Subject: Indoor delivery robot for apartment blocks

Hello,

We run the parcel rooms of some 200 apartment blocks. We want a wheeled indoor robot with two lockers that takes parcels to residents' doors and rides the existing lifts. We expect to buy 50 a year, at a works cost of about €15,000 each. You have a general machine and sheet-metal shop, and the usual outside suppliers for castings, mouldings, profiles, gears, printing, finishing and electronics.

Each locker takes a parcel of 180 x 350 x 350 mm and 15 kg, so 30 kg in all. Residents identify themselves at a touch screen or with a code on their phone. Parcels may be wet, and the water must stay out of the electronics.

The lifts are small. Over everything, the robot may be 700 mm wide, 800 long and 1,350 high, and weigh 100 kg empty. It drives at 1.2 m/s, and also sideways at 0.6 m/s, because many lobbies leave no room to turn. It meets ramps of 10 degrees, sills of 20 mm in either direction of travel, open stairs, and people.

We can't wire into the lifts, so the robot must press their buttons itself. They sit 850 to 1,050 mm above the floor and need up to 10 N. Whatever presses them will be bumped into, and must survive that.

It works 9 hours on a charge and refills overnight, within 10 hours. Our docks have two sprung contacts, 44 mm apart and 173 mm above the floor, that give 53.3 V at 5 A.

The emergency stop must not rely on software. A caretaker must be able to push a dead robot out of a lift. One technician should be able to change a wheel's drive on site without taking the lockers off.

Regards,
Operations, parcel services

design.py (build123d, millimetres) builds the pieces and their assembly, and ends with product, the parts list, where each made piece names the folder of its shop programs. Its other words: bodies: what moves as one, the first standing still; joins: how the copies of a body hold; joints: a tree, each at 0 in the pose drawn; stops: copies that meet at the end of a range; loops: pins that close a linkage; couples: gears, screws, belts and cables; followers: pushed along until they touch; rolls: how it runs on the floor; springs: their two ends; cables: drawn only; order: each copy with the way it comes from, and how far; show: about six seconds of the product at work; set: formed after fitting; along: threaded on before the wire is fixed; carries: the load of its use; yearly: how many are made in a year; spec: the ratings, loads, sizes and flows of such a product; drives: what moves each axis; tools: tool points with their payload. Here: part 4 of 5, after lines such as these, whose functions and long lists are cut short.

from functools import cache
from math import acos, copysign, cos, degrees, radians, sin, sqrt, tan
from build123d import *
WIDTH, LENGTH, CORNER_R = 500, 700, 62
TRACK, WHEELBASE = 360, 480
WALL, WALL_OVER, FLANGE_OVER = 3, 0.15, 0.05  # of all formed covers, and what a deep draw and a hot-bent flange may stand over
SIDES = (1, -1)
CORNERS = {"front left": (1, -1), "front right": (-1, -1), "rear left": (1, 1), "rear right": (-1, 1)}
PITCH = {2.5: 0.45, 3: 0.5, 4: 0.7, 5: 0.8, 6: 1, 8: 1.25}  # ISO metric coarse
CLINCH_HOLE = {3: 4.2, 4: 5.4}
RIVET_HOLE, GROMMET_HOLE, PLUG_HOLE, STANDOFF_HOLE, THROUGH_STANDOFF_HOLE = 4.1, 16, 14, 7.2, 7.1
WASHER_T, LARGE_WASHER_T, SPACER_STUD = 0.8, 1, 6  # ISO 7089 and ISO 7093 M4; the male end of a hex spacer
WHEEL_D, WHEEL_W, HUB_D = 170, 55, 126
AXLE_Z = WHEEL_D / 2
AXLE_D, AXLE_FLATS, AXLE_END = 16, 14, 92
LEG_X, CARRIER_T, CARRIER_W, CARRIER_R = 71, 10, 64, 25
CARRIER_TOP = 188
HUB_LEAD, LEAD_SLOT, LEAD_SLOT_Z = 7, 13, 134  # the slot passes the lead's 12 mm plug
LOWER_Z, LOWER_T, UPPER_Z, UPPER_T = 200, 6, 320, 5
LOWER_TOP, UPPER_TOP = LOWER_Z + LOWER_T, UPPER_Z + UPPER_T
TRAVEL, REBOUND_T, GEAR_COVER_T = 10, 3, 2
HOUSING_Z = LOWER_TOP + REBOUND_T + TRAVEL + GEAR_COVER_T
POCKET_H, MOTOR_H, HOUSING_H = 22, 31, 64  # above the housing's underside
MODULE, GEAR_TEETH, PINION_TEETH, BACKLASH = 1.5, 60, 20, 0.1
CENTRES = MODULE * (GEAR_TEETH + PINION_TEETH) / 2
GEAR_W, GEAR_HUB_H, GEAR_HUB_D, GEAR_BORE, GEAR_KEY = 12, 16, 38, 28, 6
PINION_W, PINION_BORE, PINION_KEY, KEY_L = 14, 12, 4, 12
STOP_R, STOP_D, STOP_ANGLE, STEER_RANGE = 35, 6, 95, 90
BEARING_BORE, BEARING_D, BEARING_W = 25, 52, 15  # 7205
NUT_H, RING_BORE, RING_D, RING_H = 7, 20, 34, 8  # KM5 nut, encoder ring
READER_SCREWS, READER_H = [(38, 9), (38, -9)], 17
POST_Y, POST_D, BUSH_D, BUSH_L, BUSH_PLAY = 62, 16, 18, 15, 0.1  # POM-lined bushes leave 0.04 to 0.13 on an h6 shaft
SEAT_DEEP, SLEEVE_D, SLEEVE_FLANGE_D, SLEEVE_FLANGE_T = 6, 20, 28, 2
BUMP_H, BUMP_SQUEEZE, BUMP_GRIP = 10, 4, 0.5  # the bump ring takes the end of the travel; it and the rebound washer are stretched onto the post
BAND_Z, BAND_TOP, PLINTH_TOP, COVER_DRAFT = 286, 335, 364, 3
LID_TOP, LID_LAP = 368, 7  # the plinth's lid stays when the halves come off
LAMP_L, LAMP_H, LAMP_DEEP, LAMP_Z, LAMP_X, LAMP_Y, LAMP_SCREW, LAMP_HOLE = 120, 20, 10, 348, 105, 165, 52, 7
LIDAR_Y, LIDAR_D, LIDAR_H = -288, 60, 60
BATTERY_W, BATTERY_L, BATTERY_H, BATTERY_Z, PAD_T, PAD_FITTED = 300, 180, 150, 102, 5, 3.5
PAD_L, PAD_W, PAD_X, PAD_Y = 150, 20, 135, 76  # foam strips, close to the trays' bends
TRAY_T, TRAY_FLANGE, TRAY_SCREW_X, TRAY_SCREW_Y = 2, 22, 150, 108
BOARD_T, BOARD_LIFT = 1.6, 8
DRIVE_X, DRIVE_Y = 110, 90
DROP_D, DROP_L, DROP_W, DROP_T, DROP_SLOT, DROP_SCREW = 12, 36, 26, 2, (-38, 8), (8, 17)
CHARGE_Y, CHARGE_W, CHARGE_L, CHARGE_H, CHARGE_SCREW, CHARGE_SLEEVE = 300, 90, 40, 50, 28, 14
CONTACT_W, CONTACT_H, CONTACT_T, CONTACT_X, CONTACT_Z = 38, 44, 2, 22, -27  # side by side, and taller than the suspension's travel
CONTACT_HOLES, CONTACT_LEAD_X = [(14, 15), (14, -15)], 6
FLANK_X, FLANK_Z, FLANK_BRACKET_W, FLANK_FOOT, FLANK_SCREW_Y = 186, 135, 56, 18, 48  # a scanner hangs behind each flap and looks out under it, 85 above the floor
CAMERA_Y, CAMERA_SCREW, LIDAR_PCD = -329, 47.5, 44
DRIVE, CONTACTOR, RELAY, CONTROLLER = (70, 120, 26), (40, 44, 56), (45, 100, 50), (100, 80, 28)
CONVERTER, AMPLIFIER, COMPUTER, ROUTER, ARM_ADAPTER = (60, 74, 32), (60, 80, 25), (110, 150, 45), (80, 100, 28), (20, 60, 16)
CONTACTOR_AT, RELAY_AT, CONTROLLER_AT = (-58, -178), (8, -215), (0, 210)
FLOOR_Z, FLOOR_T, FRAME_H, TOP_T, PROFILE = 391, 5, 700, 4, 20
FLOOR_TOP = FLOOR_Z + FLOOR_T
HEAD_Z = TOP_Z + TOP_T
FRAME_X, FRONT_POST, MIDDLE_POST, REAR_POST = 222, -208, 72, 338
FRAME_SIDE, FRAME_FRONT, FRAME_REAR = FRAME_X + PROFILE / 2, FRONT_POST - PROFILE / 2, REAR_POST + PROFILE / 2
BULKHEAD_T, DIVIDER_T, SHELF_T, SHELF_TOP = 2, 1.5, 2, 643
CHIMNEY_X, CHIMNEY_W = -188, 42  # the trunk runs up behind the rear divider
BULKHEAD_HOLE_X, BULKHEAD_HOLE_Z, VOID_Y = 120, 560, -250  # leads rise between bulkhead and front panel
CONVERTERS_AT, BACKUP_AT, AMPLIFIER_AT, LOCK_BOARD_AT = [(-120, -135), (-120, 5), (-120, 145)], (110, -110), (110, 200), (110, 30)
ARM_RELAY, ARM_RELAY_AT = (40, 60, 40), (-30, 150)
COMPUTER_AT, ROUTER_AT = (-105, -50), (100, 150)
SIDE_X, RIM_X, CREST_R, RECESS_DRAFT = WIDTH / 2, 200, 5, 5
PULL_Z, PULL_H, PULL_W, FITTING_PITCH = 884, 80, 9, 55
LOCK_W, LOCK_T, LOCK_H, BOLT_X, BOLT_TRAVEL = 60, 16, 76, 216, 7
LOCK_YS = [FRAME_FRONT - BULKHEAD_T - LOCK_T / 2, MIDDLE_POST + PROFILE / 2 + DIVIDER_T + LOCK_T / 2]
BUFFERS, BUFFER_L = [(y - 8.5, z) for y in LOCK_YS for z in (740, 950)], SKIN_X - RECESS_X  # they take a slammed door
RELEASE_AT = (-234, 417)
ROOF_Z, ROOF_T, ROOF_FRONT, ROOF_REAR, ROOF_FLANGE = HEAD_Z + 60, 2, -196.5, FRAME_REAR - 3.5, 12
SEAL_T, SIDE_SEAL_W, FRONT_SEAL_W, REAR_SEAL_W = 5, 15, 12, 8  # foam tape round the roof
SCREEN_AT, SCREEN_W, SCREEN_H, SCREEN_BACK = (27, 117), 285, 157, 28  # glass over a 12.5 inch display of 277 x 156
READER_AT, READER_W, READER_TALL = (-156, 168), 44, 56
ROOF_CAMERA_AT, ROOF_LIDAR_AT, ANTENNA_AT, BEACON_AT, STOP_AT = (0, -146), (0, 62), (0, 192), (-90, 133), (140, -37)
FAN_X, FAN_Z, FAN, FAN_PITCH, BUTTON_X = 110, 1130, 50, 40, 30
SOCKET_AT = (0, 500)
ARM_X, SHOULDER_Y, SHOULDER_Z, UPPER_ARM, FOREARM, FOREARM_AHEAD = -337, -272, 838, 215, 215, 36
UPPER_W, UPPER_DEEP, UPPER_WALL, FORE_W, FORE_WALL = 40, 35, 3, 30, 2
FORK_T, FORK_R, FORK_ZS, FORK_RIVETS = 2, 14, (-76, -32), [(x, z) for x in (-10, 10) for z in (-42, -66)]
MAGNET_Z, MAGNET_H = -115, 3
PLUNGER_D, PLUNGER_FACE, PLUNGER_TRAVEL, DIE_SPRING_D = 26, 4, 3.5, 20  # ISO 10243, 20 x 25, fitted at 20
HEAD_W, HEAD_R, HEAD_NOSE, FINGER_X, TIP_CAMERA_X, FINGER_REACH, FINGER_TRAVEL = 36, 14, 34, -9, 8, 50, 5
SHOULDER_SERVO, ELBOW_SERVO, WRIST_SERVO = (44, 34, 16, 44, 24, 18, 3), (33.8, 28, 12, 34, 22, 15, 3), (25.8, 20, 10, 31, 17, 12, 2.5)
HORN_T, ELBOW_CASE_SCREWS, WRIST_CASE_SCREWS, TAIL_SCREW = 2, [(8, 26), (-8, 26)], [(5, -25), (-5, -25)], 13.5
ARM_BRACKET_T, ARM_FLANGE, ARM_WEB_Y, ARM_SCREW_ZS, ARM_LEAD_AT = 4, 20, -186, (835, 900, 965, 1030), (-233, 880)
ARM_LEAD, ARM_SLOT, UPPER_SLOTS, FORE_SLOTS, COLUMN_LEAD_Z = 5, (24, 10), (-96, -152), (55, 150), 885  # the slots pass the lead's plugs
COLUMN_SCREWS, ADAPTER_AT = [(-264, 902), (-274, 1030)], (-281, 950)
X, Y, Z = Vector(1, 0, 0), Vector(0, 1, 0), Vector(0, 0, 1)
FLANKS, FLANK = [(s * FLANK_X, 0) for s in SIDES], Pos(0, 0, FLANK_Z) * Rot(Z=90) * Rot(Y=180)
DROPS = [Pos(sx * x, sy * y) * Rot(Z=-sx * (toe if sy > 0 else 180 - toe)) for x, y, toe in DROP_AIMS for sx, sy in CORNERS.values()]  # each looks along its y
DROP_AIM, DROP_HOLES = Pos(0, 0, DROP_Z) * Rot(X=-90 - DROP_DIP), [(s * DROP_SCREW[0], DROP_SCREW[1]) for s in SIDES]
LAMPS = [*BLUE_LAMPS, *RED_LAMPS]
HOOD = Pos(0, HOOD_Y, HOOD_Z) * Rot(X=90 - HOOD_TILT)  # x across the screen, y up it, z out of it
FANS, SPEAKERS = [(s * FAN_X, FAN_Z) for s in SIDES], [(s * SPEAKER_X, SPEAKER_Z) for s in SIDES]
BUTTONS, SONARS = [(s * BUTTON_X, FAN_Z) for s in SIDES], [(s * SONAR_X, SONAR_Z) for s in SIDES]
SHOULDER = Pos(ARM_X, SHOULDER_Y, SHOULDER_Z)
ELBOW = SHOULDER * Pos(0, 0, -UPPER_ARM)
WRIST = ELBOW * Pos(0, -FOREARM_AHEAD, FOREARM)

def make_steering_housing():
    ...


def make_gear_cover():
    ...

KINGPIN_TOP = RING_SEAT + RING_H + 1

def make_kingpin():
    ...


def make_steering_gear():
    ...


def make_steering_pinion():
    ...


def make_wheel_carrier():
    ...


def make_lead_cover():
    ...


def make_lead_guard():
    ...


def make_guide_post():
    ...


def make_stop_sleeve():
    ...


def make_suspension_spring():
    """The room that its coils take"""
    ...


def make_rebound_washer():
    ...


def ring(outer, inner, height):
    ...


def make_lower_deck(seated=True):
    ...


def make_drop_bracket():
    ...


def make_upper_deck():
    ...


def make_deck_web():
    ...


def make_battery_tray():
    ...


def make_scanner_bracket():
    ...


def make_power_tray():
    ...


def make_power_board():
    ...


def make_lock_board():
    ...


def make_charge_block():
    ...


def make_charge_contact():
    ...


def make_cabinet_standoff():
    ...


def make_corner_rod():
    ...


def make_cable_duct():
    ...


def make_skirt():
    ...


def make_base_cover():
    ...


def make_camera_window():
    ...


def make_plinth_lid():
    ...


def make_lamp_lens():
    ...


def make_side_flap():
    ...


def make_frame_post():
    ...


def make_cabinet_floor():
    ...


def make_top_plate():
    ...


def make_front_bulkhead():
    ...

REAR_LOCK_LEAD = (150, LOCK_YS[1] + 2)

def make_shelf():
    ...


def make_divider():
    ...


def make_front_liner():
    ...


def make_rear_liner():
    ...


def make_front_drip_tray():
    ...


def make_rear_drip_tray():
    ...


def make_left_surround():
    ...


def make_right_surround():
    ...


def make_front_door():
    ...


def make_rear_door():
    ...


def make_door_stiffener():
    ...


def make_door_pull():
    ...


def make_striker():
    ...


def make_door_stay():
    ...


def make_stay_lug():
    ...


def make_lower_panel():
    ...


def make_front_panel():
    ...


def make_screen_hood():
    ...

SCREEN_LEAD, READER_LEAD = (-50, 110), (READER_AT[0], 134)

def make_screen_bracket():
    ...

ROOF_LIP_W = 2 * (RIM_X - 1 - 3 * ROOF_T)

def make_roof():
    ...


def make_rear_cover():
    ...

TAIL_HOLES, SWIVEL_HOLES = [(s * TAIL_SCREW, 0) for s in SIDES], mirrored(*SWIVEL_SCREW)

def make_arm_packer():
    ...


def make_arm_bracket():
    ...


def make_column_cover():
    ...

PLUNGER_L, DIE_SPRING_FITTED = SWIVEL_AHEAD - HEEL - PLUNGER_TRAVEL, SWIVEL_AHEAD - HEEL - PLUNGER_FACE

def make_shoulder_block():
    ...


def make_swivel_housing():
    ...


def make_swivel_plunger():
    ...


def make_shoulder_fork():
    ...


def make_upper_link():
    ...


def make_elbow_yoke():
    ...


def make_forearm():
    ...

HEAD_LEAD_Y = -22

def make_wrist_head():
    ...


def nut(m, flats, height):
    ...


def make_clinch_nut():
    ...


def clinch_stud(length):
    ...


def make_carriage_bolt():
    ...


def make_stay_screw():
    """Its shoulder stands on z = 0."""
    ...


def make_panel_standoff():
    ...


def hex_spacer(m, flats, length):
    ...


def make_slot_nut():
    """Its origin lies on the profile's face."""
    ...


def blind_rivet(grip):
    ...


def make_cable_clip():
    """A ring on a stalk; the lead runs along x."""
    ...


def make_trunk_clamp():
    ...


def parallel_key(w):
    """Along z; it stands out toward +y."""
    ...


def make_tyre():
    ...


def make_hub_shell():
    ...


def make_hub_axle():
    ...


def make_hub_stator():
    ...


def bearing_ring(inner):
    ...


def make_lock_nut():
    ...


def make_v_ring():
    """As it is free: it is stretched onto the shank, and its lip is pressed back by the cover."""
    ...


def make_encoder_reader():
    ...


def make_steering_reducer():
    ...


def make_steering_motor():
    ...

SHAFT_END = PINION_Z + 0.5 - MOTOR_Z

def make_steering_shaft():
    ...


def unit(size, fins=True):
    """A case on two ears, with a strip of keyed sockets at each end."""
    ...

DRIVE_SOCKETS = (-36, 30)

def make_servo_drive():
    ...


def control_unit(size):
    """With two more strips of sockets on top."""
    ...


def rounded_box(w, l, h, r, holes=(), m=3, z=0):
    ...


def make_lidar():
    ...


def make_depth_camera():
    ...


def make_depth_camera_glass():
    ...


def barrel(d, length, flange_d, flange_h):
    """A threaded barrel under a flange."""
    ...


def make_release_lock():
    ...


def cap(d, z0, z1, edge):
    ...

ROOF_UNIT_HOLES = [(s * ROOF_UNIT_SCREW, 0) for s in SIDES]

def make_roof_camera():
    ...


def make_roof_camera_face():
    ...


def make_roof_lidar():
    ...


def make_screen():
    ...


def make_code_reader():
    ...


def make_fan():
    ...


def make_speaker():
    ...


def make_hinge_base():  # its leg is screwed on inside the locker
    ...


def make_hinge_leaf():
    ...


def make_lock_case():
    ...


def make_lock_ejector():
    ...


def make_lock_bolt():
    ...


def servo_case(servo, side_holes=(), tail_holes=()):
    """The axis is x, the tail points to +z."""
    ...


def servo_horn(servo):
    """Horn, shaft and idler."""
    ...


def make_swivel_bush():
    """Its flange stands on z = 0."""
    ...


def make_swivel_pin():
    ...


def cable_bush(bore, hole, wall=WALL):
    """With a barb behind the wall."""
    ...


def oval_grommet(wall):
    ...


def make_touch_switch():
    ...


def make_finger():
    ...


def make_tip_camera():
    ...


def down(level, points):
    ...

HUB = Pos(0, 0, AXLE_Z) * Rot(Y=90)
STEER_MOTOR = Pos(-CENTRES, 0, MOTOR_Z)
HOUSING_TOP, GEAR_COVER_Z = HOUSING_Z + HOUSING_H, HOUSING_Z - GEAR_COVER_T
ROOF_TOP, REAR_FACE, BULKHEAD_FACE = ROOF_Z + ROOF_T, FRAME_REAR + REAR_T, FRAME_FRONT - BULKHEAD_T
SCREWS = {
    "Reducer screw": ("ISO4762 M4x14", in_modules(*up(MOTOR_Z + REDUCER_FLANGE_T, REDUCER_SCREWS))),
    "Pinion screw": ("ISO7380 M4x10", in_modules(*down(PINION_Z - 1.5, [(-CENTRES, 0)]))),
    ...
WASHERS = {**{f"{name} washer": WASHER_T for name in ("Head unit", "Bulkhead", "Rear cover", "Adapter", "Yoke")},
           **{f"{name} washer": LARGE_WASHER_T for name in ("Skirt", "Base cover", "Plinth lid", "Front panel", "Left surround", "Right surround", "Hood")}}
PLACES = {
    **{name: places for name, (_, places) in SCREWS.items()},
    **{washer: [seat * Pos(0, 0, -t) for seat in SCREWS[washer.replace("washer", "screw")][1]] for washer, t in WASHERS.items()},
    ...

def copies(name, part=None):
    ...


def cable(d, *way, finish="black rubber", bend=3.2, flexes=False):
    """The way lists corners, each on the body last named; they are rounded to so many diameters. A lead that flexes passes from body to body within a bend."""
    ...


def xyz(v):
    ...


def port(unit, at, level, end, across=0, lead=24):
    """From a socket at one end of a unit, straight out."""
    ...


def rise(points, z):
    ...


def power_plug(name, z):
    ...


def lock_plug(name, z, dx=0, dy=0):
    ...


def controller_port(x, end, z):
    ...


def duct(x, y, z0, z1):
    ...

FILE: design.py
def trunk(dx, z0, z1):
    return [(CHIMNEY_X + dx, REAR_POST, z0), (CHIMNEY_X + dx, REAR_POST, z1)]


def converter(k, end, across, z):
    return rise(port(CONVERTER, CONVERTERS_AT[k], FLOOR_TOP, end, across, 20), z)


def computer(end, across, lead=24):
    return port(COMPUTER, COMPUTER_AT, HEAD_Z, end, across, lead)


def relay(end, across, z, lead=24):
    return rise(port(RELAY, RELAY_AT, LOWER_TOP, end, across, lead), z)


def relay_port(x, z, end=1):
    return rise([(x, RELAY_AT[1] + 20 * end, LOWER_TOP + RELAY[2] + 4)], z)


def to_relay(x, y, z, k):
    """Down the duct and round the front web: the k-th of the leads that lie side by side there."""
    return [*duct(x, y, z, 310), *[(-66 + 5 * k, past, 310) for past in (-120, -160)], *relay_port(2 + 6 * k, 310, -1)[::-1]]


def arm_relay(end, across, z):
    return rise(port(ARM_RELAY, ARM_RELAY_AT, FLOOR_TOP, end, across, 22), z)


def backup(end, across, z):
    return rise(port(CONVERTER, BACKUP_AT, FLOOR_TOP, end, across, 20), z)


SENSOR_LOOM_Z, LOOM_Z, DRIVE_Z, LAMP_LOOM_Z, HEAD_LOOM_Z = 289, 298, UPPER_TOP + DRIVE[2] / 2, 354, HEAD_Z + COMPUTER[2] / 2
DRIVE_START, DRIVE_END, DRIVE_SIDE = DRIVE_Y - DRIVE[1] / 2 - 4, DRIVE_Y + DRIVE[1] / 2 + 4, DRIVE_X - DRIVE[0] / 2 - 4


def module_cables(corner):
    sx, sy = CORNERS[corner]
    at = lambda x, y, z: (sx * x, sy * y, z)
    x, y, turn = TRACK / 2, WHEELBASE / 2, CARRIER_TOP - CARRIER_T + HUB_LEAD / 2 + 0.1
    lead = x - AXLE_END - 3 * HUB_LEAD
    return [cable(HUB_LEAD, f"{corner} carrier", at(x - 80, y, AXLE_Z), at(lead, y, AXLE_Z), at(lead, y, 121), at(x - 52, y, turn), at(x + 3, y, turn), at(x, y, CARRIER_TOP + KINGPIN_TOP),
                  "frame", at(x, y, 354), at(132, 186, 340), at(132, DRIVE_END, DRIVE_Z), bend=3),
            cable(5, f"{corner} module", at(x - CENTRES, y - 20, DRIVE_Z), "frame", at(x - CENTRES, 202, DRIVE_Z), at(88, 178, DRIVE_Z), at(88, DRIVE_END, DRIVE_Z)),
            cable(3, f"{corner} module", at(x + 22, y, HOUSING_TOP + READER_H), "frame", at(x + 22, y, 340), at(165, 200, 357), at(110, 188, 350), at(110, 172, DRIVE_Z), at(110, DRIVE_END, DRIVE_Z)),
            cable(7, *power_plug(corner, DRIVE_Z), at(DRIVE_SIDE, DRIVE_Y + DRIVE_SOCKETS[0], DRIVE_Z), finish="orange rubber")]


def drop_cables(k):
    """From a corner's two sensors to the motion controller."""
    (sx, sy), tail = list(CORNERS.values())[k], lambda n, z: rise([tuple((DROPS[n] * DROP_AIM * Pos(0, 0, -DROP_L - back)).position) for back in (0, 16)], z)
    to = lambda x, end, z: controller_port(sx * x, end, z)[::-1]
    if sy > 0:
        return [cable(3, *tail(k, 265), *to(25, 1, 265)), cable(3, *tail(k + 4, 265), *to(43, -1, 265))]
    return [cable(3, *tail(k, SENSOR_LOOM_Z), *[(sx * 27, y, SENSOR_LOOM_Z) for y in (-170, 160)], *to(29, -1, SENSOR_LOOM_Z)),
            cable(3, *tail(k + 4, 277), (sx * 160, 100, 277), *to(36, -1, 277))]


def lamp_cables(k):
    """From the lock board to a side lamp, with a plug by the covers' seam, and on to the end lamp of that corner."""
    end, side, s = LAMPS[k // 2 * 4 + k % 2], LAMPS[k // 2 * 4 + k % 2 + 2], SIDES[k % 2]
    sx, sy = (1 if v > 0 else -1 for v in xyz(side.position)[:2])
    into = lambda lamp, along: [lamp * Pos(along, 0, z) for z in (-13, 0)]
    return [cable(3, *lock_plug("lamps", 440 + 4 * k, dy=3 * k - 4.5), *duct(5 * sx, 4 * sy, 440 + 4 * k, LAMP_LOOM_Z), (196 * sx, 16 * sy, LAMP_LOOM_Z), *into(side, 1.7 * s)),
            cable(3, *into(side, -1.7 * s)[::-1], (196 * sx, 262 * sy, LAMP_LOOM_Z), (165 * sx, 291 * sy, LAMP_LOOM_Z), *into(end, 0))]


def roof_cable(at, across):
    return cable(3, (*at, ROOF_TOP), (*at, HEAD_LOOM_Z), *computer(1 if at[1] > COMPUTER_AT[1] else -1, across, 12 + across / 4)[::-1])


CAN_Y, SAFETY_Y, LEAD_X = DRIVE_Y + DRIVE_SOCKETS[1] - 4, DRIVE_Y + DRIVE_SOCKETS[1] + 4, ADAPTER_AT[0]
BASE_CABLES = [
    *[c for corner in CORNERS for c in module_cables(corner)],
    cable(8, (-66, BATTERY_L / 2, 235), (-66, 120, 235), (-66, 120, LOOM_Z), *power_plug("battery", LOOM_Z)[::-1], finish="red rubber"),
    cable(8, *power_plug("contactor", LOOM_Z), (-40, -66, LOOM_Z), *rise(port(CONTACTOR, CONTACTOR_AT, LOWER_TOP, 1, -4, 30), LOOM_Z)[::-1], finish="red rubber"),
    cable(4, *relay(1, 0, SENSOR_LOOM_Z, 46), (11, -80, SENSOR_LOOM_Z), (11, 150, SENSOR_LOOM_Z), *controller_port(22, -1, SENSOR_LOOM_Z)[::-1]),
    cable(4, *port(RELAY, RELAY_AT, LOWER_TOP, -1, -12, 14), *port(CONTACTOR, CONTACTOR_AT, LOWER_TOP, -1, 14, 79)[::-1]),  # coil and mirror contact
    cable(4, *power_plug("precharge", 300), (35, -100, 300), (23, -124, 300), *relay_port(22, 300)[::-1]),
    *[cable(4, *relay_port(x, DRIVE_Z), (s * 40, -SAFETY_Y - 6, DRIVE_Z), (s * DRIVE_SIDE, -SAFETY_Y, DRIVE_Z), finish="yellow rubber") for s, x in zip(SIDES, (15, 9))],  # torque off and brake rail
    *[cable(4, (s * (DRIVE_X + 15), DRIVE_START, DRIVE_Z), (s * (DRIVE_X + 15), -DRIVE_START, DRIVE_Z), finish="yellow rubber") for s in SIDES],
    *[cable(3, (s * CONTACT_LEAD_X, CHARGE_Y + CHARGE_L / 2, LOWER_Z + CONTACT_Z), (2 * s, CHARGE_Y, LOWER_Z + CONTACT_Z), (2 * s, CHARGE_Y, 285), (2 * s - 80, 200, 285), (2 * s - 80, -20, 305),
            *[(x, y + 2.5 * s, level) for x, y, level in power_plug("dock", 305)[::-1]]) for s in SIDES],
    cable(3, *power_plug("sense", 302), (-100, -40, 302), (-100, 100, 302), (-60, 190, 302), *controller_port(-40, 1, 302)[::-1]),  # volts at the dock's plates and at the socket
    cable(3, (-13, BATTERY_L / 2, 235), (-13, 112, 235), (-13, 112, 270), *controller_port(-13, 1, 270)[::-1]),  # the pack's CAN
    *[cable(4, (x, y, FLANK_Z), (x, y, 283), *[(s * 70, past, 283) for past in (-120, -150)], *relay_port(RELAY_AT[0] + s * 14, 283, -1)[::-1], finish="yellow rubber")
      for s, (x, y) in zip(SIDES, FLANKS)],
    cable(4, *controller_port(40, 1, DRIVE_Z), (40, CAN_Y, DRIVE_Z), (DRIVE_SIDE, CAN_Y, DRIVE_Z)),
    *[cable(4, (s * (DRIVE_X - 15), DRIVE_START, DRIVE_Z), (s * (DRIVE_X - 15), -DRIVE_START, DRIVE_Z)) for s in SIDES],
    cable(4, (DRIVE_SIDE, -CAN_Y, DRIVE_Z), (-DRIVE_SIDE, -CAN_Y, DRIVE_Z)),
    cable(4, (-8, CAMERA_Y + 13, UPPER_Z - 13), (-8, -250, UPPER_Z - 13), (-8, -185, SENSOR_LOOM_Z), *controller_port(-8, -1, SENSOR_LOOM_Z)[::-1]),
    cable(4, (0, LIDAR_Y + LIDAR_D / 2, 340), (0, -215, 340), (4, -185, SENSOR_LOOM_Z), *controller_port(4, -1, SENSOR_LOOM_Z)[::-1]),
    cable(4, (10, -CAMERA_Y - 13, UPPER_Z - 13), *controller_port(10, 1, UPPER_Z - 13)[::-1]),
    cable(4, (0, -LIDAR_Y - LIDAR_D / 2, 345), *controller_port(0, 1, 345)[::-1]),
    *[c for k in range(len(CORNERS)) for c in (*drop_cables(k), *lamp_cables(k))]]
CABINET_CABLES = [
    cable(8, *controller_port(-20, -1, 296), *duct(0, 14, 296, 530), *trunk(0, 530, HEAD_LOOM_Z), (-120, 120, HEAD_LOOM_Z), *computer(1, -15)[::-1]),
    cable(4, *controller_port(12, -1, LOOM_Z + 4), *duct(17, 0, LOOM_Z + 4, 474), *lock_plug("bus", 474)[::-1]),
    cable(6, *power_plug("logic", 308), *duct(-12, -10, 308, 490), *converter(0, 1, 0, 490)[::-1], finish="orange rubber"),
    cable(6, port(CONVERTER, CONVERTERS_AT[0], FLOOR_TOP, 1, 20)[0], port(CONVERTER, CONVERTERS_AT[1], FLOOR_TOP, -1, 20)[0], finish="orange rubber"),
    cable(5, *converter(0, -1, -10, 480), *duct(-8, -17, 480, 313), *relay(1, 10, 313, 46)[::-1]),
    cable(4, *converter(0, -1, 10, 460), *backup(-1, 0, 460)[::-1]),
    cable(4, *backup(1, 10, 552), *trunk(-6.5, 552, 1140), (-150, 296, 1140), (-BUTTON_X, 296, FAN_Z), (-BUTTON_X, FRAME_REAR - 22, FAN_Z)),  # brake release switch
    cable(4, *backup(1, -10, 465), (20, -35, 465), *duct(0, -8, 465, 299), (-14, -70, 299), (-14, -150, 276), *relay_port(-4, 276)[::-1]),
    cable(4, (SOCKET_AT[0], REAR_FACE - 16, SOCKET_AT[1]), (SOCKET_AT[0], 290, SOCKET_AT[1]), *duct(-12, 11, SOCKET_AT[1], 315),
          *power_plug("cord", 315)[::-1]),
    cable(3, (SOCKET_AT[0] + 4, REAR_FACE - 16, SOCKET_AT[1]), (SOCKET_AT[0] + 4, 290, SOCKET_AT[1]), *to_relay(8, 19, SOCKET_AT[1], 0)),  # the socket's third pin
    cable(3, (5 - BUTTON_X, FRAME_REAR - 22, FAN_Z), (5 - BUTTON_X, 288, FAN_Z), (-143, 288, 1134), *trunk(6.2, 1134, 545), *to_relay(-6, 20, 545, 1)),  # the release switch's second contact
    cable(4, *arm_relay(-1, -8, 445), *to_relay(-19, 0, 445, 2), finish="yellow rubber"),  # coil and mirror contact
    cable(6, *converter(1, 1, -15, 540), *trunk(-12, 540, HEAD_LOOM_Z), (-135, 120, HEAD_LOOM_Z), *computer(1, -30)[::-1]),
    cable(4, *converter(1, 1, 15, 480), *lock_plug("supply", 480)[::-1]),
    cable(6, *power_plug("arm", 308), *duct(12, -10, 308, 490), (40, 20, 490), *converter(2, 1, -15, 490)[::-1], finish="orange rubber"),
    cable(5, *converter(2, 1, 15, 455), *arm_relay(1, 0, 455)[::-1]),
    cable(5, *arm_relay(-1, 8, BULKHEAD_HOLE_Z), (-BULKHEAD_HOLE_X, -150, BULKHEAD_HOLE_Z), (-BULKHEAD_HOLE_X, VOID_Y, BULKHEAD_HOLE_Z), (-BULKHEAD_HOLE_X, VOID_Y, ARM_LEAD_AT[1]),
          (-180, *ARM_LEAD_AT), (LEAD_X, *ARM_LEAD_AT), (LEAD_X, -194, 892), (LEAD_X, -194, 916)),
    cable(5, *relay(1, -10, 305, 46), *duct(0, -16, 305, 520), *trunk(11, 520, 1128), (-40, 120, 1128), (100, 40, 1128), (STOP_AT[0], 20, 1128), (STOP_AT[0], STOP_AT[1] + 11, 1128)),
    cable(4, *lock_plug("front lock", BULKHEAD_HOLE_Z), (BULKHEAD_HOLE_X, -150, BULKHEAD_HOLE_Z), (BULKHEAD_HOLE_X, VOID_Y, BULKHEAD_HOLE_Z), (BULKHEAD_HOLE_X, VOID_Y, PULL_Z),
          (140, LOCK_YS[0], PULL_Z), (FRAME_SIDE - 2 - LOCK_W, LOCK_YS[0], PULL_Z)),
    cable(4, *lock_plug("rear lock", 600), (*REAR_LOCK_LEAD, 600), (*REAR_LOCK_LEAD, PULL_Z), (FRAME_SIDE - 2 - LOCK_W, REAR_LOCK_LEAD[1], PULL_Z)),
    cable(3, (SIDE_X - 24, *RELEASE_AT), (208, *RELEASE_AT), (208, RELEASE_AT[0], 800), (208, LOCK_YS[0], 825), (208, LOCK_YS[0], PULL_Z - LOCK_H / 2)),  # Bowden cable, key to front latch
    cable(3, (178, LOCK_YS[0], PULL_Z - LOCK_H / 2), (178, LOCK_YS[0], 820), *[(BULKHEAD_HOLE_X + 4, y, z) for y, z in ((VOID_Y, 770), (VOID_Y, BULKHEAD_HOLE_Z), (-150, BULKHEAD_HOLE_Z))],
          *[(REAR_LOCK_LEAD[0] + 4, REAR_LOCK_LEAD[1], z) for z in (575, 760)], (200, LOCK_YS[1], 815), (200, LOCK_YS[1], PULL_Z - LOCK_H / 2), bend=8),  # and on to the rear one
    cable(3, (BUTTON_X, FRAME_REAR - 22, FAN_Z), (BUTTON_X, 305, FAN_Z), (CHIMNEY_X + 17, 305, 1145), *trunk(17, 1145, 510), *duct(13, 10, 510, 313),
          (-50, 112, 313), (-50, 112, 235), (-50, BATTERY_L / 2, 235)),  # power button
    cable(4, *lock_plug("audio", 450), *rise(port(AMPLIFIER, AMPLIFIER_AT, FLOOR_TOP, -1, -14), 450)[::-1]),
    *[cable(3, *rise(port(AMPLIFIER, AMPLIFIER_AT, FLOOR_TOP, 1, x / 6, 16), z), (x, 290, z), (x, FRAME_REAR - 28, z)) for x, z in SPEAKERS],
    *[cable(3, *lock_plug("sonar", 460, dx=x / 90), (x, 290, 460), (x, 305, z), (x, REAR_FACE - 24, z)) for x, z in SONARS]]
HEAD_CABLES = [
    roof_cable(ROOF_CAMERA_AT, 40), roof_cable(ROOF_LIDAR_AT, 45),
    cable(3, (*BEACON_AT, ROOF_TOP - 22), (*BEACON_AT, HEAD_LOOM_Z), *computer(1, 15)[::-1]),
    cable(5, *port(ROUTER, ROUTER_AT, HEAD_Z, -1, -20, 20), (-30, 100, 1110), *computer(1, 30, 50)[::-1]),
    cable(3, (*ANTENNA_AT, ROOF_TOP), (*ANTENNA_AT, 1135), (30, 230, 1114), *port(ROUTER, ROUTER_AT, HEAD_Z, 1, -20, 26)[::-1]),
    *[cable(3, (x, FRAME_REAR - 15, z), (x, 290, z), (-105 + x / 22, 200, HEAD_LOOM_Z + 12), *computer(1, x / 22, 60)[::-1]) for x, z in FANS],
    cable(6, HOOD * Pos(*SCREEN_LEAD, -SCREEN_BACK), HOOD * Pos(*SCREEN_LEAD, -55), *rise([(-140, -245, 1070)], HEAD_LOOM_Z), *computer(-1, 0, 46)[::-1]),
    cable(3, *computer(-1, -45, 10), (-172, -152, HEAD_LOOM_Z), *[(x, ARM_LEAD_AT[0], z) for x, z in ((-172, HEAD_LOOM_Z), (-172, ARM_LEAD_AT[1] + 4), (LEAD_X + 7, ARM_LEAD_AT[1] + 4))],
          (LEAD_X + 7, -194, 896), (LEAD_X + 7, -194, 916)),
    cable(3, HOOD * Pos(*READER_LEAD, -SCREEN_BACK), HOOD * Pos(*READER_LEAD, -50), (-154, -245, HEAD_LOOM_Z), *computer(-1, -25, 50)[::-1])]
ARM_SIDE, ARM_BEND, HEAD_SIDE, HEAD_BEND = -31, 3.2 * ARM_LEAD, -27, 3.2 * 2.5
FORE = ELBOW * Pos(0, -FOREARM_AHEAD)


def through_slot(link, wall, z, x0, x1, way):
    """At 45 degrees through the slot at z in the wall at x = wall; way is 1 up the link and -1 down it."""
    return [link * Pos(x, 0, z + way * s * abs(x - wall)) for x, s in ((x0, -1), (x1, 1))]


UPPER_WALL_X, FORE_WALL_X = (UPPER_WALL - UPPER_W) / 2, (FORE_WALL - FORE_W) / 2
ARM_CABLES = [
    cable(ARM_LEAD, (LEAD_X - 6, -194, 916), (LEAD_X - 6, -194, COLUMN_LEAD_Z), (ARM_X + ARM_SIDE, -194, COLUMN_LEAD_Z), "arm mount", SHOULDER * Pos(ARM_SIDE, 38, ARM_BEND),
          "upper arm", SHOULDER * Pos(ARM_SIDE, 0, ARM_BEND), *through_slot(SHOULDER, UPPER_WALL_X, UPPER_SLOTS[0], ARM_SIDE, -5, -1), *through_slot(SHOULDER, UPPER_WALL_X, UPPER_SLOTS[1], -5, ARM_SIDE, -1),
          "forearm", ELBOW * Pos(ARM_SIDE, 0, -ARM_BEND), FORE * Pos(ARM_SIDE, 0, -ARM_BEND), *through_slot(FORE, FORE_WALL_X, FORE_SLOTS[0], ARM_SIDE, 0, 1), WRIST * Pos(0, 0, -WRIST_SERVO[3]), flexes=True),
    cable(3, "arm mount", SHOULDER * Pos(ARM_SIDE, 54, 28.5), SHOULDER * Pos(ARM_SIDE - 4, 32, 0), SHOULDER * Pos(-SHOULDER_SERVO[0] / 2, 32, 0)),
    cable(3, "upper arm", SHOULDER * Pos(-5, 0, sum(UPPER_SLOTS) / 2), ELBOW * Pos(-5, 0, ELBOW_SERVO[3])),
    cable(2.5, "forearm", FORE * Pos(0, 0, FORE_SLOTS[1] - 24), *through_slot(FORE, FORE_WALL_X, FORE_SLOTS[1], 0, HEAD_SIDE, 1), WRIST * Pos(HEAD_SIDE, HEAD_BEND, -24),
          "wrist", WRIST * Pos(HEAD_SIDE, HEAD_BEND), *[WRIST * Pos(x, HEAD_LEAD_Y) for x in (HEAD_SIDE, FINGER_X - 5)], flexes=True),
    cable(2.5, "wrist", *[WRIST * Pos(x, HEAD_LEAD_Y) for x in (FINGER_X + 5, TIP_CAMERA_X - 7)])]


# The product's tables

def thread(m, start, end, male=False, pitch=None):
    return {"male": male, "d": m, "pitch": pitch or PITCH[m], "from": xyz(start), "to": xyz(end)}


def tapped(m, places, depth):
    return [thread(m, seat.position, (seat * Pos(0, 0, -depth)).position) for seat in places]


def barrel_thread(m, length, pitch=1):
    return [thread(m, (0, 0, 0), (0, 0, -length), True, pitch)]


def made(name, material, finish, **more):
    return {name: {"folder": name.lower().replace(" ", "_"), "material": material, "finish": finish, **more}}


def bought(catalogue, parts):
    """parts: for each piece of the unit its finish, its grams and its threads."""
    return {name: {"bought": catalogue, "finish": finish, "grams": grams, **({"threads": threads[0]} if threads else {})} for name, (finish, grams, *threads) in parts.items()}


def single(name, catalogue, *part):
    return bought(catalogue, {name: part})


def screw_entry(size):
    if size.startswith("SECURITY"):
        return {"bought": "button head security screw M4 x 8, pin in hexagon socket", "grams": 1, "threads": [thread(4, (0, 0, 0), (0, 0, -8), male=True)]}
    return {"bought": size}


def fastener_finish(name):
    return "blackened steel" if name.startswith(("Hood", "Base cover", "Plinth lid")) else "stainless steel"


def share(k, groups, *names):
    """The copies that belong to the k-th of so many equal groups."""
    return [f"{name}-{n + 1}" for name in names for n in range(len(PLACES[name])) if n * groups // len(PLACES[name]) == k]


def every(*names):
    return share(0, 1, *names)


def put(which, way=None, travel=30, **more):
    """Steps for copies that come from that way, or each from the side that its own z points to (way -1: the other side)."""
    steps = {}
    for copy in which:
        name, _, n = copy.rpartition("-")
        own = way if isinstance(way, Vector) else Plane(PLACES[name][int(n) - 1]).z_dir * (way or 1)
        steps.setdefault(tuple(xyz(own)), []).append(copy)
    return [{"put": names, "from": list(own), "travel": travel, **more} for own, names in steps.items()]


def screw_in(*names, of=(0, 1)):
    return [step for name in names for piece in (*{name.replace("screw", "washer")} & {*WASHERS}, name)
            for step in put(share(*of, piece), travel=float(SCREWS[name][0].split("x")[-1]) + 3)]


def group(name, first, steps, way, travel, **more):
    return [{"group": name, "steps": [{"put": first}, *steps]}, *put([f"@{name}"], way, travel, **more)]


def pairs(kind, many, hosts):
    """Joins each copy of the first name to its copy of the second."""
    return [[copy, f"{hosts}-{n * len(PLACES[hosts]) // len(PLACES[many]) + 1}", kind] for n, copy in enumerate(every(many))]


HUB_MOTOR_STILL, HUB_MOTOR_TURNING = ("Hub axle", "Hub stator", "Hub brake", "Hub encoder", "Hub bearing"), ("Hub shell", "Hub magnet ring", "Tyre")
DOORS, LATCH = ("front door", "rear door"), ("Lock case", "Lock bolt", "Lock ejector")


def module_bodies(k, corner):
    of = lambda *names: share(k, 4, *names)
    return {f"{corner} module": of("Steering housing", "Guide bush", "Kingpin bearing outer", "Steering reducer", "Steering motor", "Reducer screw", "Gear cover", "Gear cover screw",
                                   "Encoder reader", "Encoder screw"),
            f"{corner} carrier": of("Kingpin", "Kingpin bearing inner", "V-ring", "Gear key", "Steering gear", "Stop pin", "Lock nut", "Encoder ring", "Wheel carrier", "Lead guard", "Carrier screw",
                                    "Lead guard screw", "Lead cover", "Lead cover screw", "Axle nut", *HUB_MOTOR_STILL),
            f"{corner} pinion": of("Steering shaft", "Pinion key", "Steering pinion", "Pinion washer", "Pinion screw"),
            f"{corner} wheel": of(*HUB_MOTOR_TURNING)}


def joint(name, kind, on, moves, at, axis, span=None, **more):
    return {"name": name, "type": kind, "on": on, "moves": moves, "at": xyz(at.position), "axis": xyz(axis), **({"range": list(span)} if span else {}), **more}


def module_joints(module, corner):
    return [joint(f"{corner} suspension", "slide", "frame", f"{corner} module", module * Pos(0, 0, HOUSING_Z), Z, (-TRAVEL, TRAVEL)),
            joint(f"{corner} steering", "hinge", f"{corner} module", f"{corner} carrier", module * Pos(0, 0, HOUSING_Z + POCKET_H), Z, (-STEER_RANGE, STEER_RANGE)),  # the pin stops it 5 further on
            joint(f"{corner} pinion", "hinge", f"{corner} module", f"{corner} pinion", module * STEER_MOTOR, Z),
            joint(f"{corner} wheel", "hinge", f"{corner} carrier", f"{corner} wheel", module * HUB, X)]


def module_steps(k, corner):
    of, own = lambda *names: share(k, 4, *names), lambda way: way * CORNERS[corner][0]
    lower, upper = [lambda *names, half=half: share(2 * k + half, 8, *names) for half in (0, 1)]
    rings = ("Kingpin bearing outer", "Kingpin bearing inner")
    motor = group(f"{corner} motor", of("Steering reducer", "Steering motor", "Steering shaft"),
                  [*put(of("Pinion key"), own(Y).rotate(Axis.Z, 180 / PINION_TEETH), 20), *put(of("Steering pinion"), -Z), *put(of("Pinion washer")), *screw_in("Pinion screw", of=(k, 4))], Z, 70)
    kingpin = group(f"{corner} kingpin", of("Kingpin"), [*put(of("V-ring"), Z, 100), *put(of("Gear cover"), Z, 100), *put(of("Gear key"), own(Y), 80), *put(of("Steering gear"), Z, 90),
                                                         *put(of("Stop pin"), Z, 90)], -Z, 100)
    return group(f"{corner} module", of("Steering housing"),
                 [*put(lower("Guide bush"), -Z), *put(upper("Guide bush"), Z), *put(lower(*rings), -Z, 45), *kingpin, *screw_in("Gear cover screw", of=(k, 4)), *put(upper(*rings), Z, 45),
                  *put(of("Lock nut")), *put(of("Encoder ring")), *put(of("Encoder reader")), *screw_in("Encoder screw", of=(k, 4)), *motor, *screw_in("Reducer screw", of=(k, 4)),
                  *put(of("Wheel carrier"), -Z), *screw_in("Carrier screw", of=(k, 4)), *put(of("Guide post"), Z, 130), *put(of("Rebound washer"), -Z, 8),
                  *put(of("Suspension spring"), Z, 60), *put(of("Bump ring"), Z, 60), *put(of("Stop sleeve"), Z, 60)], own(X), 170)


def door_copies(k):
    return [f"{DOORS[k].capitalize()}-1", *share(k, 2, "Hinge stud", "Lug stud", "Door stiffener", "Door pull", "Door buffer", "Striker", "Striker bolt", "Striker washer", "Striker nut",
                                                 "Stay lug", "Lug nut", "Stay pivot")]


def door_steps(k):
    of = lambda *names: share(k, 2, *names)
    return group(DOORS[k], door_copies(k)[:1], [*put(of("Hinge stud", "Lug stud"), X), *put(of("Door stiffener", "Door pull", "Striker", "Stay lug", "Door buffer"), -X), *put(of("Striker bolt")),
                                                *put(of("Striker washer")), *put(of("Striker nut", "Lug nut")), *put(of("Door stay")), *put(of("Stay pivot"))],
                 X, 200, aside={f"Lock bolt-{k + 1}": [0, 0, BOLT_TRAVEL]})


def cover_steps(k):
    of = lambda *names: share(k, 2, *names)
    return group(f"base cover {k + 1}", of("Base cover"), [*put(of("Lamp strip"), travel=60), *put(every(("Blue lens", "Red lens")[k]), travel=60), *screw_in("Lamp screw", of=(k, 2)),
                                                            *put(of("Camera window"), -1), *screw_in("Window screw", of=(k, 2)), *put(of("Window nut"))],
                 Y * -SIDES[k], LENGTH / 2)


def drop_steps(k):
    of = lambda name: share(k, len(DROPS), name)
    return group(f"drop sensor {k + 1}", of("Drop bracket"), [*put(of("Drop sensor"), travel=50), *put(of("Drop sensor nut"), travel=40)], Z, 40)


def scanner_steps(k):
    of = lambda name: share(k, 2, name)
    return group(f"flank scanner {k + 1}", of("Scanner bracket"), [*put(of("Scanner bracket nut"), travel=10), *put(of("Flank scanner"), travel=50), *screw_in("Scanner screw", of=(k, 2))], Z, 130)


def steer(*angles):
    return {f"{corner} steering": angle for corner, angle in zip(CORNERS, angles)}


ALU, SHEET, GEAR_STEEL, STAINLESS = "aluminium 6061-T6", "aluminium 5052-H32", "case-hardening steel 16MnCr5", "stainless steel 304"
WHITE, PALE, BLACK, DARK = "#f2f0ea paint", "#e4dfd6 paint", "black plastic", "dark grey plastic"
FINGER_TIP = WRIST * Pos(FINGER_X, -FINGER_REACH)

if __name__ == "__main__":
    assembly = Compound(children=[
        *copies("Head unit washer", ring(9, 4.3, WASHER_T)),  # Head unit washer
        *copies("Bulkhead washer", ring(9, 4.3, WASHER_T)),  # Bulkhead washer
        *copies("Rear cover washer", ring(9, 4.3, WASHER_T)),  # Rear cover washer
        *copies("Adapter washer", ring(9, 4.3, WASHER_T)),  # Adapter washer
        *copies("Yoke washer", ring(9, 4.3, WASHER_T)),  # Yoke washer
        *copies("Skirt washer", ring(12, 4.3, LARGE_WASHER_T)),  # Skirt washer
        *copies("Base cover washer", ring(12, 4.3, LARGE_WASHER_T)),  # Base cover washer
        *copies("Plinth lid washer", ring(12, 4.3, LARGE_WASHER_T)),  # Plinth lid washer
        *copies("Front panel washer", ring(12, 4.3, LARGE_WASHER_T)),  # Front panel washer
        *copies("Left surround washer", ring(12, 4.3, LARGE_WASHER_T)),  # Left surround washer
        *copies("Right surround washer", ring(12, 4.3, LARGE_WASHER_T)),  # Right surround washer
        *copies("Hood washer", ring(12, 4.3, LARGE_WASHER_T)),  # Hood washer
        *copies("Slot nut", make_slot_nut()),  # Slot nut
        *copies("Steering housing", make_steering_housing()),  # Steering housing
        *copies("Guide bush", ring(BUSH_D, POST_D + BUSH_PLAY, BUSH_L)),  # Guide bush
        *copies("Kingpin bearing outer", bearing_ring(inner=False)),  # Kingpin bearing outer
        *copies("Kingpin bearing inner", bearing_ring(inner=True)),  # Kingpin bearing inner
        *copies("Steering reducer", make_steering_reducer()),  # Steering reducer
        *copies("Steering motor", make_steering_motor()),  # Steering motor
        *copies("Steering shaft", make_steering_shaft()),  # Steering shaft
        *copies("Pinion key", parallel_key(PINION_KEY)),  # Pinion key
        *copies("Steering pinion", make_steering_pinion()),  # Steering pinion
        *copies("Pinion washer", ring(16, 4.3, 1.5)),  # Pinion washer
        *copies("Kingpin", make_kingpin()),  # Kingpin
        *copies("V-ring", make_v_ring()),  # V-ring
        *copies("Gear cover", make_gear_cover()),  # Gear cover
        *copies("Gear key", parallel_key(GEAR_KEY)),  # Gear key
        *copies("Steering gear", make_steering_gear()),  # Steering gear
        *copies("Stop pin", ring(STOP_D, STOP_D - 2.4, GEAR_HUB_H + 4)),  # Stop pin
        *copies("Lock nut", make_lock_nut()),  # Lock nut
        *copies("Encoder ring", ring(RING_D, RING_BORE + 0.04, RING_H)),  # Encoder ring
        *copies("Encoder reader", make_encoder_reader()),  # Encoder reader
        *copies("Wheel carrier", make_wheel_carrier()),  # Wheel carrier
        *copies("Lead guard", make_lead_guard()),  # Lead guard
        *copies("Lead cover", make_lead_cover()),  # Lead cover
        *copies("Axle nut", nut(AXLE_D, 24, 8)),  # Axle nut
        *copies("Hub axle", make_hub_axle()),  # Hub axle
        *copies("Hub stator", make_hub_stator()),  # Hub stator
        *copies("Hub shell", make_hub_shell()),  # Hub shell
        *copies("Tyre", make_tyre()),  # Tyre
        *copies("Hub magnet ring", ring(HUB_D - 10, 105, 22)),  # Hub magnet ring
        *copies("Hub brake", ring(84, 17, 8.5)),  # Hub brake
        *copies("Hub encoder", ring(50, 17, 4)),  # Hub encoder
        *copies("Hub bearing", ring(35, 17, 10)),  # Hub bearing
        *copies("Guide post", make_guide_post()),  # Guide post
        *copies("Rebound washer", make_rebound_washer()),  # Rebound washer
        *copies("Suspension spring", make_suspension_spring()),  # Suspension spring
        *copies("Stop sleeve", make_stop_sleeve()),  # Stop sleeve
        *copies("Bump ring", ring(SLEEVE_D, POST_D - BUMP_GRIP, BUMP_H)),  # Bump ring
        *copies("Lower deck", make_lower_deck()),  # Lower deck
        *copies("Upper deck", make_upper_deck()),  # Upper deck
        *copies("Deck web", make_deck_web()),  # Deck web
        *copies("Battery", rounded_box(BATTERY_W, BATTERY_L, BATTERY_H, 6)),  # Battery
        *copies("Battery pad", rounded_box(PAD_L, PAD_W, PAD_T, 0.5)),  # Battery pad
        *copies("Board standoff", ring(CLINCH_HOLE[3], 3, TRAY_T + BOARD_LIFT)),  # Board standoff
        *copies("Board support", cap(12, 0, BOARD_LIFT, 1)),  # Board support
        *copies("Power board", make_power_board()),  # Power board
        *copies("Contactor", unit(CONTACTOR, fins=False)),  # Contactor
        *copies("Safety relay", control_unit(RELAY)),  # Safety relay
        *copies("Motion controller", control_unit(CONTROLLER)),  # Motion controller
        *copies("Drop bracket", make_drop_bracket()),  # Drop bracket
        *copies("Drop sensor", barrel(DROP_D, DROP_L, 16, 3)),  # Drop sensor
        *copies("Drop sensor nut", nut(DROP_D, 17, 4)),  # Drop sensor nut
        *copies("Charge block", make_charge_block()),  # Charge block
        *copies("Charge contact", make_charge_contact()),  # Charge contact
        *copies("Servo drive", make_servo_drive()),  # Servo drive
        *copies("Lidar", make_lidar()),  # Lidar
        *copies("Depth camera", make_depth_camera()),  # Depth camera
        *copies("Depth camera glass", make_depth_camera_glass()),  # Depth camera glass

        *copies("Cover spacer", hex_spacer(4, 7, LID_TOP - WALL - UPPER_TOP)),  # Cover spacer
        *copies("Cover standoff", ring(THROUGH_STANDOFF_HOLE, 4, BAND_TOP - WALL - UPPER_Z)),  # Cover standoff
        *copies("Cabinet standoff", make_cabinet_standoff()),  # Cabinet standoff
        *copies("Corner rod", make_corner_rod()),  # Corner rod
        *copies("Flank scanner", make_lidar()),  # Flank scanner
        *copies("Scanner bracket", make_scanner_bracket()),  # Scanner bracket
        *copies("Scanner bracket nut", make_clinch_nut()),  # Scanner bracket nut
        *copies("Camera window", make_camera_window()),  # Camera window
        *copies("Window nut", nut(3, 5.5, 2.4)),  # Window nut
        *copies("Skirt", make_skirt()),  # Skirt
        *copies("Side flap", make_side_flap()),  # Side flap
        *copies("Flap nut", make_clinch_nut()),  # Flap nut
        *copies("Blue lens", make_lamp_lens()),  # Blue lens
        *copies("Red lens", make_lamp_lens()),  # Red lens
        *copies("Lamp strip", rounded_box(2 * LAMP_SCREW - 14, 10, 2.5, 1)),  # Lamp strip
        *copies("Base cover", make_base_cover()),  # Base cover
        *copies("Plinth lid", make_plinth_lid()),  # Plinth lid
        *copies("Battery tray", make_battery_tray()),  # Battery tray
        *copies("Power tray", make_power_tray()),  # Power tray
        *copies("Front bulkhead", make_front_bulkhead()),  # Front bulkhead
        *copies("Shelf", make_shelf()),  # Shelf
        *copies("Front liner", make_front_liner()),  # Front liner
        *copies("Rear liner", make_rear_liner()),  # Rear liner
        *copies("Front drip tray", make_front_drip_tray()),  # Front drip tray
        *copies("Rear drip tray", make_rear_drip_tray()),  # Rear drip tray
        *copies("Left surround", make_left_surround()),  # Left surround
        *copies("Right surround", make_right_surround()),  # Right surround
        *copies("Front panel", make_front_panel()),  # Front panel
        *copies("Arm packer", make_arm_packer()),  # Arm packer
        *copies("Arm bracket", make_arm_bracket()),  # Arm bracket
        *copies("Column cover", make_column_cover()),  # Column cover
        *copies("Column buffer", cap(20, 0, 12, 4)),  # Column buffer
        *copies("Cabinet floor", make_cabinet_floor()),  # Cabinet floor
        *copies("Cable duct", make_cable_duct()),  # Cable duct
        *copies("Frame post", make_frame_post()),  # Frame post
        *copies("Top plate", make_top_plate()),  # Top plate
        *copies("Divider", make_divider()),  # Divider
        *copies("Divider rivet", blind_rivet(DIVIDER_T + SHELF_T)),  # Divider rivet
        *copies("Shelf rivet", blind_rivet(BULKHEAD_T + SHELF_T)),  # Shelf rivet
        *copies("Liner foot rivet", blind_rivet(SHELF_T + DIVIDER_T)),  # Liner foot rivet
        *copies("Liner top rivet", blind_rivet(TOP_T + DIVIDER_T)),  # Liner top rivet
        *copies("Grommet", cable_bush(12, GROMMET_HOLE, BULKHEAD_T)),  # Grommet
        *copies("Cable clip", make_cable_clip()),  # Cable clip
        *copies("Trunk clamp", make_trunk_clamp()),  # Trunk clamp
        *copies("Arm lead bush", cable_bush(12, GROMMET_HOLE)),  # Arm lead bush
        *copies("Deck grommet", cable_bush(10, PLUG_HOLE, LOWER_T)),  # Deck grommet
        *copies("Brake converter", unit(CONVERTER)),  # Brake converter
        *copies("Logic converter", unit(CONVERTER)),  # Logic converter
        *copies("Arm converter", unit(CONVERTER)),  # Arm converter
        *copies("Arm relay", unit(ARM_RELAY, fins=False)),  # Arm relay
        *copies("Back-up battery", unit(CONVERTER, fins=False)),  # Back-up battery
        *copies("Amplifier", unit(AMPLIFIER)),  # Amplifier
        *copies("Lock board spacer", hex_spacer(3, 5.5, BOARD_LIFT)),  # Lock board spacer
        *copies("Lock board", make_lock_board()),  # Lock board
        *copies("Computer", unit(COMPUTER)),  # Computer
        *copies("Router", unit(ROUTER, fins=False)),  # Router
        *copies("Lock case", make_lock_case()),  # Lock case
        *copies("Lock bolt", make_lock_bolt()),  # Lock bolt
        *copies("Lock ejector", make_lock_ejector()),  # Lock ejector
        *copies("Lock stud", clinch_stud(22)),  # Lock stud
        *copies("Lock case nut", nut(4, 7, 3.2)),  # Lock case nut
        *copies("Hinge base", make_hinge_base()),  # Hinge base
        *copies("Hinge leaf", make_hinge_leaf()),  # Hinge leaf
        *copies("Front door", make_front_door()),  # Front door
        *copies("Rear door", make_rear_door()),  # Rear door
        *copies("Lower panel", make_lower_panel()),  # Lower panel
        *copies("Hinge stud", clinch_stud(10)),  # Hinge stud
        *copies("Hinge nut", nut(4, 7, 3.2)),  # Hinge nut
        *copies("Door stiffener", make_door_stiffener()),  # Door stiffener
        *copies("Door pull", make_door_pull()),  # Door pull
        *copies("Striker", make_striker()),  # Striker
        *copies("Striker bolt", make_carriage_bolt()),  # Striker bolt
        *copies("Striker nut", nut(6, 10, 5.2)),  # Striker nut
        *copies("Striker washer", ring(12, 6.4, 1.6)),  # Striker washer
        *copies("Door buffer", cap(12, 0, BUFFER_L, 3)),  # Door buffer
        *copies("Stay lug", make_stay_lug()),  # Stay lug
        *copies("Lug stud", clinch_stud(10)),  # Lug stud
        *copies("Lug nut", nut(4, 7, 3.2)),  # Lug nut
        *copies("Door stay", make_door_stay()),  # Door stay
        *copies("Stay pivot", make_stay_screw()),  # Stay pivot
        *copies("Stay pin", make_stay_screw()),  # Stay pin
        *copies("Panel standoff", make_panel_standoff()),  # Panel standoff
        *copies("Release lock", make_release_lock()),  # Release lock
        *copies("Panel nut", nut(16, 19, 3)),  # Panel nut
        *copies("Screen hood", make_screen_hood()),  # Screen hood
        *copies("Screen bracket", make_screen_bracket()),  # Screen bracket
        *copies("Screen", make_screen()),  # Screen
        *copies("Code reader", make_code_reader()),  # Code reader
        *copies("Code reader window", rounded_box(READER_W, READER_TALL, WALL + 0.5, 4)),  # Code reader window
        *copies("Hood nut", make_clinch_nut()),  # Hood nut
        *copies("Roof spacer", hex_spacer(4, 7, ROOF_Z - HEAD_Z)),  # Roof spacer
        *copies("Roof", make_roof()),  # Roof
        *copies("Side seal", rounded_box(SIDE_SEAL_W, ROOF_REAR - ROOF_FRONT - 3, SEAL_T, 0.5)),  # Side seal
        *copies("Front seal", rounded_box(FRONT_SEAL_W, ROOF_LIP_W - 16, SEAL_T, 0.5)),  # Front seal
        *copies("Rear seal", rounded_box(REAR_SEAL_W, ROOF_LIP_W + 12, SEAL_T, 0.5)),  # Rear seal
        *copies("Roof camera", make_roof_camera()),  # Roof camera
        *copies("Roof camera face", make_roof_camera_face()),  # Roof camera face
        *copies("Roof lidar", make_roof_lidar()),  # Roof lidar
        *copies("Roof lidar window", ring(67, 56, 10)),  # Roof lidar window
        *copies("Antenna", rounded_box(90, 50, 30, 8, ROOF_UNIT_HOLES)),  # Antenna
        *copies("Beacon", barrel(16, 22, 34, 10)),  # Beacon
        *copies("Beacon lens", cap(30, 10, 35, 8)),  # Beacon lens
        *copies("Stop button", barrel(22, 45, 29.5, 11)),  # Stop button
        *copies("Stop button head", cap(40, 11, 23, 8)),  # Stop button head
        *copies("Stop button nut", nut(22, 27, 5)),  # Stop button nut
        *copies("Rear cover", make_rear_cover()),  # Rear cover
        *copies("Fan", make_fan()),  # Fan
        *copies("Speaker", make_speaker()),  # Speaker
        *copies("Push button", barrel(16, 24, 19, 2)),  # Push button
        *copies("Release switch", make_release_lock()),  # Release switch
        *copies("Ultrasonic sensor", barrel(16, 24, 20, 2.5)),  # Ultrasonic sensor
        *copies("Charge socket", barrel(16, 16, 19, 4)),  # Charge socket
        *copies("Arm adapter", unit(ARM_ADAPTER, fins=False)),  # Arm adapter
        *copies("Shoulder block", make_shoulder_block()),  # Shoulder block
        *copies("Swivel housing", make_swivel_housing()),  # Swivel housing
        *copies("Swivel pin", make_swivel_pin()),  # Swivel pin
        *copies("Swivel bush", make_swivel_bush()),  # Swivel bush
        *copies("Swivel plunger", make_swivel_plunger()),  # Swivel plunger
        *copies("Swivel spring", ring(DIE_SPRING_D, DIE_SPRING_D / 2, DIE_SPRING_FITTED)),  # Swivel spring
        *copies("Shoulder servo", servo_case(SHOULDER_SERVO, tail_holes=TAIL_HOLES)),  # Shoulder servo
        *copies("Shoulder horn", servo_horn(SHOULDER_SERVO)),  # Shoulder horn
        *copies("Shoulder fork", make_shoulder_fork()),  # Shoulder fork
        *copies("Fork rivet", blind_rivet(FORK_T + UPPER_WALL)),  # Fork rivet
        *copies("Upper link", make_upper_link()),  # Upper link
        *copies("Elbow servo", servo_case(ELBOW_SERVO, ELBOW_CASE_SCREWS)),  # Elbow servo
        *copies("Elbow horn", servo_horn(ELBOW_SERVO)),  # Elbow horn
        *copies("Elbow yoke", make_elbow_yoke()),  # Elbow yoke
        *copies("Forearm", make_forearm()),  # Forearm
        *copies("Wrist servo", servo_case(WRIST_SERVO, [(y, -z) for y, z in WRIST_CASE_SCREWS])),  # Wrist servo
        *copies("Wrist horn", servo_horn(WRIST_SERVO)),  # Wrist horn
        *copies("Wrist head", make_wrist_head()),  # Wrist head
        *copies("Touch switch", make_touch_switch()),  # Touch switch
        *copies("Finger", make_finger()),  # Finger
        *copies("Link grommet", oval_grommet(UPPER_WALL)),  # Link grommet
        *copies("Forearm grommet", oval_grommet(FORE_WALL)),  # Forearm grommet
        *copies("Parking magnet", cap(10, 0, MAGNET_H, 0.2)),  # Parking magnet
        *copies("Magnet keeper", cap(15, 0, FOREARM_AHEAD - (FORE_W + UPPER_DEEP) / 2 - MAGNET_H, 0.1)),  # Magnet keeper
        *copies("Tip camera", make_tip_camera()),  # Tip camera
        *copies("Reducer screw"),  # Reducer screw
        *copies("Pinion screw"),  # Pinion screw
        *copies("Gear cover screw"),  # Gear cover screw
        *copies("Encoder screw"),  # Encoder screw
        *copies("Carrier screw"),  # Carrier screw
        *copies("Lead guard screw"),  # Lead guard screw
        *copies("Lead cover screw"),  # Lead cover screw
        *copies("Guide foot screw"),  # Guide foot screw
        *copies("Guide top screw"),  # Guide top screw
        *copies("Web foot screw"),  # Web foot screw
        *copies("Web top screw"),  # Web top screw
        *copies("Skirt screw"),  # Skirt screw
        *copies("Battery tray screw"),  # Battery tray screw
        *copies("Power tray screw"),  # Power tray screw
        *copies("Power board screw"),  # Power board screw
        *copies("Base unit screw"),  # Base unit screw
        *copies("Drive screw"),  # Drive screw
        *copies("Drop bracket screw"),  # Drop bracket screw
        *copies("Charge block screw"),  # Charge block screw
        *copies("Contact screw"),  # Contact screw
        *copies("Lidar screw"),  # Lidar screw
        *copies("Depth camera screw"),  # Depth camera screw
        *copies("Standoff foot screw"),  # Standoff foot screw
        *copies("Standoff top screw"),  # Standoff top screw
        *copies("Rod foot screw"),  # Rod foot screw
        *copies("Rod top screw"),  # Rod top screw
        *copies("Scanner screw"),  # Scanner screw
        *copies("Scanner bracket screw"),  # Scanner bracket screw
        *copies("Window screw"),  # Window screw
        *copies("Flap screw"),  # Flap screw
        *copies("Lamp screw"),  # Lamp screw
        *copies("Base cover screw"),  # Base cover screw
        *copies("Plinth lid screw"),  # Plinth lid screw
        *copies("Post foot screw"),  # Post foot screw
        *copies("Post top screw"),  # Post top screw
        *copies("Bay unit screw"),  # Bay unit screw
        *copies("Lock board screw"),  # Lock board screw
        *copies("Head unit screw"),  # Head unit screw
        *copies("Bulkhead screw"),  # Bulkhead screw
        *copies("Front panel screw"),  # Front panel screw
        *copies("Divider screw"),  # Divider screw
        *copies("Left surround screw"),  # Left surround screw
        *copies("Right surround screw"),  # Right surround screw
        *copies("Front hinge screw"),  # Front hinge screw
        *copies("Rear hinge screw"),  # Rear hinge screw
        *copies("Lower panel screw"),  # Lower panel screw
        *copies("Screen screw"),  # Screen screw
        *copies("Screen bracket screw"),  # Screen bracket screw
        *copies("Hood screw"),  # Hood screw
        *copies("Roof screw"),  # Roof screw
        *copies("Roof unit screw"),  # Roof unit screw
        *copies("Rear cover screw"),  # Rear cover screw
        *copies("Rear unit screw"),  # Rear unit screw
        *copies("Arm bracket screw"),  # Arm bracket screw
        *copies("Adapter screw"),  # Adapter screw
        *copies("Column screw"),  # Column screw
        *copies("Shoulder screw"),  # Shoulder screw
        *copies("Swivel screw"),  # Swivel screw
        *copies("Shoulder horn screw"),  # Shoulder horn screw
        *copies("Elbow case screw"),  # Elbow case screw
        *copies("Elbow horn screw"),  # Elbow horn screw
        *copies("Yoke screw"),  # Yoke screw
        *copies("Wrist case screw"),  # Wrist case screw
        *copies("Wrist horn screw"),  # Wrist horn screw
    ])

product = {
    "name": "Parcel delivery robot",
    "yearly": 50,
    "pieces": {
        # wheel modules
        **made("Steering housing", ALU, "aluminium"), **made("Gear cover", SHEET, "aluminium"), **made("Kingpin", "alloy steel 42CrMo4", "blackened steel"),
        **made("Steering gear", GEAR_STEEL, "steel"), **made("Steering pinion", GEAR_STEEL, "steel"), **made("Wheel carrier", "structural steel S355", "zinc steel"),
        **made("Lead guard", STAINLESS, "stainless steel"), **single("Bump ring", "bump stop ring 20 x 15.5 x 10, cellular polyurethane", "yellow foam", 0.6),
        **made("Lead cover", "PA12", BLACK), **made("Guide post", "hardened shaft steel", "steel"), **made("Stop sleeve", "acetal (POM)", BLACK),
        **made("Suspension spring", "spring steel", "steel"), **made("Rebound washer", "rubber NBR", "black rubber"),
        **bought("hub servo motor 6.5 inch, 48 V 200 W, with 6 Nm power-off brake, encoder, tyre and a 7 mm lead with a 12 mm plug", {
            "Hub axle": ("steel", 250, [thread(AXLE_D, (0, 0, -LEG_X), (0, 0, -AXLE_END), True, 1.5)]), "Hub stator": ("copper", 900), "Hub magnet ring": ("steel", 330),
            "Hub brake": ("steel", 250), "Hub encoder": ("green plastic", 20), "Hub bearing": ("steel", 40), "Hub shell": ("aluminium", 520), "Tyre": ("#3a3532 rubber", 480)}),
        **bought("flat servo motor 48 V 60 W with 20:1 planetary gearbox, 42 mm, square flange 50", {
            "Steering reducer": ("steel", 380), "Steering motor": ("black paint", 150),
            "Steering shaft": ("steel", 50, tapped(4, down(SHAFT_END, [(0, 0)]), 11))}),
        **bought("sealed angular contact ball bearing 7205, 25 x 52 x 15", {"Kingpin bearing outer": ("steel", 65), "Kingpin bearing inner": ("steel", 65)}),
        **bought("absolute magnetic ring encoder 5 V, 20 mm bore", {"Encoder ring": ("steel", 30), "Encoder reader": (BLACK, 15)}),
        **single("Lock nut", "bearing lock nut KM5, M25 x 1.5, self-locking", "steel", 25, [thread(BEARING_BORE, (0, 0, 0), (0, 0, NUT_H), pitch=1.5)]),
        **single("Pinion key", "parallel key DIN 6885 A 4 x 4 x 12", "steel", 1.4), **single("Gear key", "parallel key DIN 6885 A 6 x 6 x 12", "steel", 3),
        **single("Pinion washer", "washer 4.3 x 16 x 1.5", "zinc steel", 2), **single("Stop pin", "spring pin ISO 8752 6 x 20", "blackened steel", 3),
        **single("V-ring", "V-ring seal VA-35, NBR", "black rubber", 5),
        **single("Guide bush", "wrapped composite bush 16 x 18 x 15, POM-lined, greased", "tin-plated steel", 6), "Axle nut": {"bought": "ISO4035 M16x1.5"},
        # base
        **made("Lower deck", SHEET, "aluminium"), **made("Upper deck", SHEET, "aluminium"), **made("Deck web", ALU, "aluminium"), **made("Battery tray", SHEET, "black paint"),
        **made("Power tray", SHEET, "aluminium"), **single("Battery pad", "self-adhesive EPDM foam tape 20 x 5", "black foam", 2), **made("Power board", "FR4", "green plastic"),
        **made("Charge block", "PA12", BLACK), **made("Charge contact", "copper", "nickel"), **made("Cabinet standoff", ALU, "black anodised aluminium"),
        **made("Cable duct", "PA12", BLACK), **made("Skirt", "ABS", "#f2f0ea plastic"), **made("Base cover", "ABS", BLACK), **made("Side flap", SHEET, WHITE),
